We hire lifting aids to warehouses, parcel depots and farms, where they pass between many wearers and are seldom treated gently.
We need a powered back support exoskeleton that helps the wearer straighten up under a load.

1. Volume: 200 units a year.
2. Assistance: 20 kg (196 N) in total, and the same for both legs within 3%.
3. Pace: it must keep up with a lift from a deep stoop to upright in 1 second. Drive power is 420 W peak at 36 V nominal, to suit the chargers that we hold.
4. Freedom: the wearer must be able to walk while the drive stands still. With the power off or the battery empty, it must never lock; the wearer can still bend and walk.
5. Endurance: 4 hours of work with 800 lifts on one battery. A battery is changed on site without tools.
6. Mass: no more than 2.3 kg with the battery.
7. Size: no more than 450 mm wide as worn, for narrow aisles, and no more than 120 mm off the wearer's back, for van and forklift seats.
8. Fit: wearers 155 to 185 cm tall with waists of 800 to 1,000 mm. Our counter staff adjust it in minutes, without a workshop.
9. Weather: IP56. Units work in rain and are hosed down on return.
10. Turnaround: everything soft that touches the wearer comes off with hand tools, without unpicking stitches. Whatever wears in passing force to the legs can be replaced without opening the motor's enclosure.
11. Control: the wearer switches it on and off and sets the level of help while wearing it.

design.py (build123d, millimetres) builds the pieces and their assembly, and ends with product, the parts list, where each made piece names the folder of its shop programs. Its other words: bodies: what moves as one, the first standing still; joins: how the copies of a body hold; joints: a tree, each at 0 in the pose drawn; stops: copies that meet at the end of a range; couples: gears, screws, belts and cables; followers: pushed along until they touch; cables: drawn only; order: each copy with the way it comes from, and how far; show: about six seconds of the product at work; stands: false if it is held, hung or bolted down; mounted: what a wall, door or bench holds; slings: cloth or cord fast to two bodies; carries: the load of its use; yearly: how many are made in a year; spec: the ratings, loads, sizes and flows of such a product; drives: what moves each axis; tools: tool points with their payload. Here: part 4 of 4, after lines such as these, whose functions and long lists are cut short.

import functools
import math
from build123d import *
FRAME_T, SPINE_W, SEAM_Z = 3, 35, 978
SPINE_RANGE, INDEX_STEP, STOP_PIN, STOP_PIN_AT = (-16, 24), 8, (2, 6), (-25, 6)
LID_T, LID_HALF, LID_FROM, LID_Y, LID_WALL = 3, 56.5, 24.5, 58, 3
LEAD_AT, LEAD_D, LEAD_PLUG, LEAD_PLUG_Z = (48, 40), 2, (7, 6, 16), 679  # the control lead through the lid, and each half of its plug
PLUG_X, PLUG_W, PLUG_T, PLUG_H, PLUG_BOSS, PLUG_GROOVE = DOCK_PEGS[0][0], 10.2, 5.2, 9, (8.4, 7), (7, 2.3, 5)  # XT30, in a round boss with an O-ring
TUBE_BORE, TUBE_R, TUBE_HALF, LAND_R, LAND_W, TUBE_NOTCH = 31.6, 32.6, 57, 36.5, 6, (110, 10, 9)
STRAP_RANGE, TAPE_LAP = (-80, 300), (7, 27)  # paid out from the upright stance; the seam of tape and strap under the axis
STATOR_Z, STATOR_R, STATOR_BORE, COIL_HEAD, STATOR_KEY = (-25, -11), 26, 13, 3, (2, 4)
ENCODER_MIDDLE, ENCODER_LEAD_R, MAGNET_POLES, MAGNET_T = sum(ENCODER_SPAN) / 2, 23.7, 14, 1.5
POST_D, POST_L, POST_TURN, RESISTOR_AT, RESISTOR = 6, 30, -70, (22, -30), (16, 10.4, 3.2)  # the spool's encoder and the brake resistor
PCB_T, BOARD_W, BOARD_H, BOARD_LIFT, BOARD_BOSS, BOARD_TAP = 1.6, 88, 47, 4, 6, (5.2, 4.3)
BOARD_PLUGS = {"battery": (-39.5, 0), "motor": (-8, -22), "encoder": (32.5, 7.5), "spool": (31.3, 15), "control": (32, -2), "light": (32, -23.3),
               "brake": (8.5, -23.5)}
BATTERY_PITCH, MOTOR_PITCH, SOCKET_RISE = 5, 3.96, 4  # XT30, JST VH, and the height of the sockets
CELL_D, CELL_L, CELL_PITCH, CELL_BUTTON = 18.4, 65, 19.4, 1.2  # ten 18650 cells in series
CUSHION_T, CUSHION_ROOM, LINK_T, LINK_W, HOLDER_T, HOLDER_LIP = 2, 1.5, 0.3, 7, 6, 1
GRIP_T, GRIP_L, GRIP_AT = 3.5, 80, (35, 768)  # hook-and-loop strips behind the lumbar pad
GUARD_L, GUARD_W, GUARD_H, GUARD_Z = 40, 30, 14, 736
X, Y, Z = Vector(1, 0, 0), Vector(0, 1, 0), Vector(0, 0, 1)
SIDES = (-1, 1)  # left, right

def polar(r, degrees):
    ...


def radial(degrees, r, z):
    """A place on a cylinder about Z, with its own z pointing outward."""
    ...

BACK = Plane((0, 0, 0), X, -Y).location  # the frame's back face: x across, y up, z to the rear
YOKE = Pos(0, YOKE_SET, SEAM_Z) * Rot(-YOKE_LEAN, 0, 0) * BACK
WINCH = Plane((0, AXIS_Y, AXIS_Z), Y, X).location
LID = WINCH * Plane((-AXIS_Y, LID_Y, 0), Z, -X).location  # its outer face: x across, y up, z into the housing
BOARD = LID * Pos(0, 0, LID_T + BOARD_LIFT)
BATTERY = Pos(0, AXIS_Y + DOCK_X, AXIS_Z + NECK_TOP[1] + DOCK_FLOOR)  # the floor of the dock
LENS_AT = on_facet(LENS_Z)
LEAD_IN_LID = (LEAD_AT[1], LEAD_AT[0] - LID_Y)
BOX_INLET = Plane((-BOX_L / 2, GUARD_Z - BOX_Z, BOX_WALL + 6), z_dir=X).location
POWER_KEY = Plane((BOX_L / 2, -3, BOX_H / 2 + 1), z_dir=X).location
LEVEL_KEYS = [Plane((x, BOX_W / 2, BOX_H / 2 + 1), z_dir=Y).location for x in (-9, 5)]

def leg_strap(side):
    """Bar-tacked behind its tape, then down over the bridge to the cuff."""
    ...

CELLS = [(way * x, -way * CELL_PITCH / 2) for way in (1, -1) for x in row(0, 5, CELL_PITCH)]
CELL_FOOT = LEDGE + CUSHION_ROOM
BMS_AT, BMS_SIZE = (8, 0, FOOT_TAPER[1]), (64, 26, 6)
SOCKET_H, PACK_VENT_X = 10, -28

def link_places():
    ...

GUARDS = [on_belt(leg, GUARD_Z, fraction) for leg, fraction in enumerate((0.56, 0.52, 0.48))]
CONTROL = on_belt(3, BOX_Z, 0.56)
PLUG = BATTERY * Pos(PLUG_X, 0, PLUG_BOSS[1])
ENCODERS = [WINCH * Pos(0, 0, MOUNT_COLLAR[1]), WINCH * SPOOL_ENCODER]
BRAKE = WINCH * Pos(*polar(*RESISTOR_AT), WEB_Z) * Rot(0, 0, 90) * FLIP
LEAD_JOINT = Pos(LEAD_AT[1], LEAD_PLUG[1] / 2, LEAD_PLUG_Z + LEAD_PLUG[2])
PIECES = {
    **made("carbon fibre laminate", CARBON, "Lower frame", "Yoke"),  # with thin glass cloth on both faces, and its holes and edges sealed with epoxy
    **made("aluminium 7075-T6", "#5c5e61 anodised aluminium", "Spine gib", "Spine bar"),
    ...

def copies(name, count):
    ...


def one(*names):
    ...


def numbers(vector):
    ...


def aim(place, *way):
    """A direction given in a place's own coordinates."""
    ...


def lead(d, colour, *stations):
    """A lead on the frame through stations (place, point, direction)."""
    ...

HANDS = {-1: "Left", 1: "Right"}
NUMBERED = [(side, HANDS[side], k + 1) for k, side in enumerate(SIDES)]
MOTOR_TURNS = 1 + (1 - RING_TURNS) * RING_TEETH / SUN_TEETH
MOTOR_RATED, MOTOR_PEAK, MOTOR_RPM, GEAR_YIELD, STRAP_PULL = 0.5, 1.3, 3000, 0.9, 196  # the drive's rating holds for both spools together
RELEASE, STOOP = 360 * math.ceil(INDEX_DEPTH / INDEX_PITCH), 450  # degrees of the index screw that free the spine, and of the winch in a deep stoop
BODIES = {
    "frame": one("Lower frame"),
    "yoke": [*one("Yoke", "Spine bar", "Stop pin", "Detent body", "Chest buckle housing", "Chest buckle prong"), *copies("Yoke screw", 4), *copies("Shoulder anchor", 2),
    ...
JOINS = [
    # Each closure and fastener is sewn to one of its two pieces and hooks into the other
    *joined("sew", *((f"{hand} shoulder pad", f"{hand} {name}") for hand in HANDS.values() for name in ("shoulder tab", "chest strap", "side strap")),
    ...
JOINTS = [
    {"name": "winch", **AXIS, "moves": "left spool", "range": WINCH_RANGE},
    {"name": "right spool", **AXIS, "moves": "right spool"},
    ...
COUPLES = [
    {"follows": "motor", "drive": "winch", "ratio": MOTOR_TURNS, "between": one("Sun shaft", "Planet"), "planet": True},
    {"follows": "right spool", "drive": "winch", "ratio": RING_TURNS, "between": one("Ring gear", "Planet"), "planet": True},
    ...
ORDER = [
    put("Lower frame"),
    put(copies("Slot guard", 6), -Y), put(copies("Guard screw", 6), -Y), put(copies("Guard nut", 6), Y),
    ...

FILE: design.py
def at_plug(name, along=0, across=0):
    """The station where a lead comes down into its socket on the main board."""
    x, y = BOARD_PLUGS[name]
    return BOARD, (x + along, y + across, PCB_T + SOCKET_RISE), (0, 0, -1)


def service_loop(side, y, far, back=-14):
    """Slack behind the board, outside the drive's tube: it lets the lid stand 50 off while the plugs go in."""
    return [(WINCH, (back, y, side * 39), (0, 0, -side)), (WINCH, (back, y, far), (0, 0, -side)), (WINCH, (back + 10, y, far - side * 10), (1, 0, 0)),
            (WINCH, (back + 20, y, far), (0, 0, side))]


def at_notch(side, across):
    """The station where a lead leaves the drive's tube."""
    return WINCH * radial(TUBE_NOTCH[0], TUBE_R, side * (TUBE_HALF - 5.7)), (0, across, 0), (0, 0, 1)


def phase_lead(angle, k):
    r, z, half_way = STATOR_R - 2.5, STATOR_Z[0] - COIL_HEAD, (angle + TUBE_NOTCH[0]) / 2
    sweep = (*polar((TUBE_NOTCH[0] - angle) / 30, half_way + 90), -1)
    return lead(2, "black", (WINCH, (*polar(r, angle), z), (0, 0, -1)), (WINCH, (*polar(r, half_way), -42 + 2 * k), sweep), at_notch(-1, 1.2 - 2.4 * k),
                *service_loop(-1, 46 + 2.4 * k, 20), at_plug("motor", k * MOTOR_PITCH))


def encoder_lead(place, side, y, far, plug):
    start = polar(ENCODER_LEAD_R, ENCODER_MIDDLE)
    return lead(2, "grey", (place, (*start, 0), (0, 0, -1)), at_notch(side, -3.6), *service_loop(side, y, far), at_plug(plug))


def brake_lead(end):
    leg = (RESISTOR[0] + 0.5, end * 2.54, RESISTOR[2] / 2 + 0.4)
    return lead(1.2, "white", (BRAKE, leg, (1, 0, 0)), (WINCH, (7, 23 - end, 52), (-1, 0.3, 0)), at_notch(1, 2 - end), *service_loop(1, 40.5 + 0.7 * end, -12),
                at_plug("brake", end))


def balance_lead(link):
    """From a cell link down to the protection board: those on top go down between four cells."""
    x, y, z = link.position
    board, down = BMS_AT[2] + BMS_SIZE[2], (0, 0, -1)
    if z < CELL_FOOT:
        return lead(0.6, "white", (BATTERY, (x, y, z), down), (BATTERY, (x, y, board), down))
    inward = Vector(0, -y).normalized() if y else -X
    edge, riser = (Vector(x, y) + inward * reach for reach in (LINK_W / 2, LINK_W + 0.5))
    return lead(0.6, "white", (BATTERY, edge + Z * (z + LINK_T / 2), inward), *((BATTERY, riser + Z * h, down) for h in (z - 4, CELL_FOOT)),
                (BATTERY, (max(riser.X, BMS_EDGE + 3), riser.Y, board), down))


POLES = {-1: "black", 1: "red"}
BMS_EDGE, BMS_TOP = BMS_AT[0] - BMS_SIZE[0] / 2, BMS_AT[2] + BMS_SIZE[2]
LEAD_GAP = FRAME_T + GRIP_T / 2
# Rails: 36 V from the ten cells (42 V full, 12 A peak) through the protection board, the XT30, the main board's 15 A fuse and its main switch, a transistor
# with a soft start; 12 V 0.3 A from a step-down converter, for the gate drivers; 3.3 V 0.1 A from a second one, for controller, radio and sensors.
# Nine balance leads reach the protection board. Every lead ends in a keyed plug of its own size.
# Motor: three phase leads from the main board's bridge. Brake resistor: two leads from the chopper, on for at most 70% of the time.
# It holds the rail under 43 V when the pack takes no charge; if that is not enough, the controller lets the pull fall.
# Encoders: a five-core lead each, from the rotor to the controller's analogue inputs and from the right spool to those of the radio's processor. Together they
# give both straps' lengths, counted from the upright stance when they are drawn taut at switching on; a strap that runs out of its range stops the drive.
# The inertial sensor is on the main board. Status light: two leads from a transistor on a controller pin. No holding brake and no fan.
# Power button and two level buttons: the five-core control lead, which parts behind the lumbar pad; the power button, let out, opens the main switch.
CABLES = [
    *(lead(2, colour, (BATTERY, (CELLS[0][0] + 5, end * CELL_PITCH / 2, CELL_FOOT - LINK_T), (0, 0, -1)),
           (BATTERY, (BMS_EDGE + 4, end * CELL_PITCH / 2, BMS_TOP), (1, 0, -0.6))) for end, colour in POLES.items()),
    *(lead(2, colour, (BATTERY, (BMS_EDGE + 4, end * BATTERY_PITCH / 2, BMS_TOP), (-1, 0, 0.7)),
           (PLUG, (PLUG_T / 2, end * BATTERY_PITCH / 2, SOCKET_H - 1.4), (-1, 0, 0))) for end, colour in POLES.items()),
    *(lead(2, colour, (PLUG, (0, end * BATTERY_PITCH / 2, -PLUG_H), (0, 0, -1)), (WINCH, (10 + end * 2.5, 72 + end * 1.2, -24), (-0.3, 0, 1)),
           (WINCH, (4 + end * 2.5, 72 + end * 1.2, 0), (0, 0, 1)), (WINCH, (8, 62 + end * 1.2, 10), (0.3, -1, 0)), (WINCH, (12, 53 + end * 1.2, 0), (0, 0, -1)),
           (WINCH, (12, 57 + end * 2.5, -29), (0, 0, -1)), at_plug("battery", 0, end * BATTERY_PITCH / 2)) for end, colour in POLES.items()),
    *map(balance_lead, link_places()),
    *(phase_lead(angle, k) for k, angle in ((-1, 30), (0, 60), (1, 90))),
    encoder_lead(ENCODERS[0], -1, 57, 44, "encoder"), encoder_lead(ENCODERS[1], 1, 62, 5, "spool"),
    *map(brake_lead, SIDES),
    *(lead(1, colour, (WINCH * LENS_AT, (end, 0, -12), (0, 0, -1)), *service_loop(1, 52.5 + 0.6 * end, 14, -8), at_plug("light", 0.625 * end))
      for end, colour in POLES.items()),
    lead(LEAD_D, "black", (*at_plug("control")[:2], (0, 0, 1)), (BOARD, (LEAD_AT[1] - 8, -2, 14), (0, 0, 1)), (BOARD, (LEAD_AT[1] - 4, LEAD_IN_LID[1] + 2, 22), (0.5, -1, 0)),
         (BOARD, (LEAD_AT[1], LEAD_IN_LID[1] - 3, 14), (0, 0, -1)), (BOARD, (*LEAD_IN_LID, 1), (0, 0, -1)), (LID, (*LEAD_IN_LID, 1.3), (0, 0, -1)),
         (LID, (LEAD_AT[1], LEAD_IN_LID[1] + 6.8, -LEAD_GAP - 0.4), (0, 1, 0)), (LEAD_JOINT, (0, 0, -LEAD_PLUG[2]), (0, 0, 1))),
    lead(LEAD_D, "black", (LEAD_JOINT, (0, 0, LEAD_PLUG[2]), (0, 0, 1)), (BACK, (LEAD_AT[1] + 2, 719, -LEAD_GAP), (0.6, 1, 0)), (BACK, (53, 727, -LEAD_GAP), (1, 0.6, 0)),
         (BACK, (74, GUARD_Z + 4, -LEAD_GAP), (1, 0, 0)),
         *((p, (x, 0, 3), (1, 0, 0)) for p in GUARDS for x in (-12, 14)),
         *((CONTROL * BOX_INLET, (0, 0, z), (0, 0, 1)) for z in (-1.2, LID_T + 1.5)), (CONTROL * POWER_KEY, (0, 0, -10), (0, 0, 1))),
    *(lead(0.8, colour, (CONTROL * p, (1.5 * end, 0, -7), (0, 0, -1)), (CONTROL * POWER_KEY, (0.9 * end, 2 - 4 * k, -10), (0, 0, 1)))
      for k, p in enumerate(LEVEL_KEYS) for end, colour in POLES.items()),
]

product = {
    "name": "Powered back-support exosuit",
    "yearly": 200,
    "pieces": PIECES,
    "bodies": BODIES,
    "joins": JOINS,
    "joints": JOINTS,
    "stops": [{"joint": "spine", "at": SPINE_RANGE[0], "between": one("Spine bar", "Lower frame")},
              {"joint": "spine", "at": SPINE_RANGE[1], "between": ["Stop pin-1", "Spine gib-2"]}],
    "followers": [{"joint": "detent", "between": one("Detent ball", "Spine guide"), "toward": 1}],
    "couples": COUPLES,
    "slings": [*([f"{hand} spool tape-1", f"{hand.lower()} spool", f"{hand.lower()} leg"] for hand in HANDS.values()),
               *([f"{hand} side strap-1", "frame", "yoke"] for hand in HANDS.values())],
    "drives": [{"joint": "winch", "by": one("Stator", "Magnet rotor"), "rated": round(MOTOR_RATED * MOTOR_TURNS * GEAR_YIELD, 1),
                "peak": round(MOTOR_PEAK * MOTOR_TURNS * GEAR_YIELD, 1),
                "speed": round(6 * MOTOR_RPM / MOTOR_TURNS), "brake": False}],
    "cables": CABLES,
    "order": ORDER,
    "show": [{"move": {"index": RELEASE}, "seconds": 0.4}, {"move": {"spine": SPINE_RANGE[1]}, "seconds": 0.6}, {"move": {"spine": 0}, "seconds": 0.6},
             {"move": {"index": 0}, "seconds": 0.4},
             {"light": True, "seconds": 0.3}, {"move": {"winch": STOOP}, "seconds": 2}, {"move": {"winch": 0}, "seconds": 1.5}],
    "stands": False,
    "mounted": one("Lower frame"),  # it is worn: shoulders and hips hold the frame
    "tools": [{"on": f"Cuff-{k}", "at": numbers(leg_strap(side).points[-1]), "payload_kg": 10} for side, _, k in NUMBERED],  # the 20 kg of assistance, half on each strap
    "carries": [{"on": copies("Cuff", 2), "newtons": STRAP_PULL}],
    "spec": {"grams": 2300, "volts": 36, "watts": 420, "ip": 56, "run_hours": 4,
             "work": [{"drive": "winch", "by": "motor", "out": "left strap", "travel": STRAP_RANGE[1], "newtons": STRAP_PULL, "rated": round(1000 * MOTOR_RATED * MOTOR_TURNS)}],
             "loads": [{"on": c, "newtons": STRAP_PULL / 2, "way": aim(YOKE, 0, 1, 0)} for c in copies("Shoulder anchor", 2)]},  # along the yoke: the pads bear on the wearer
}
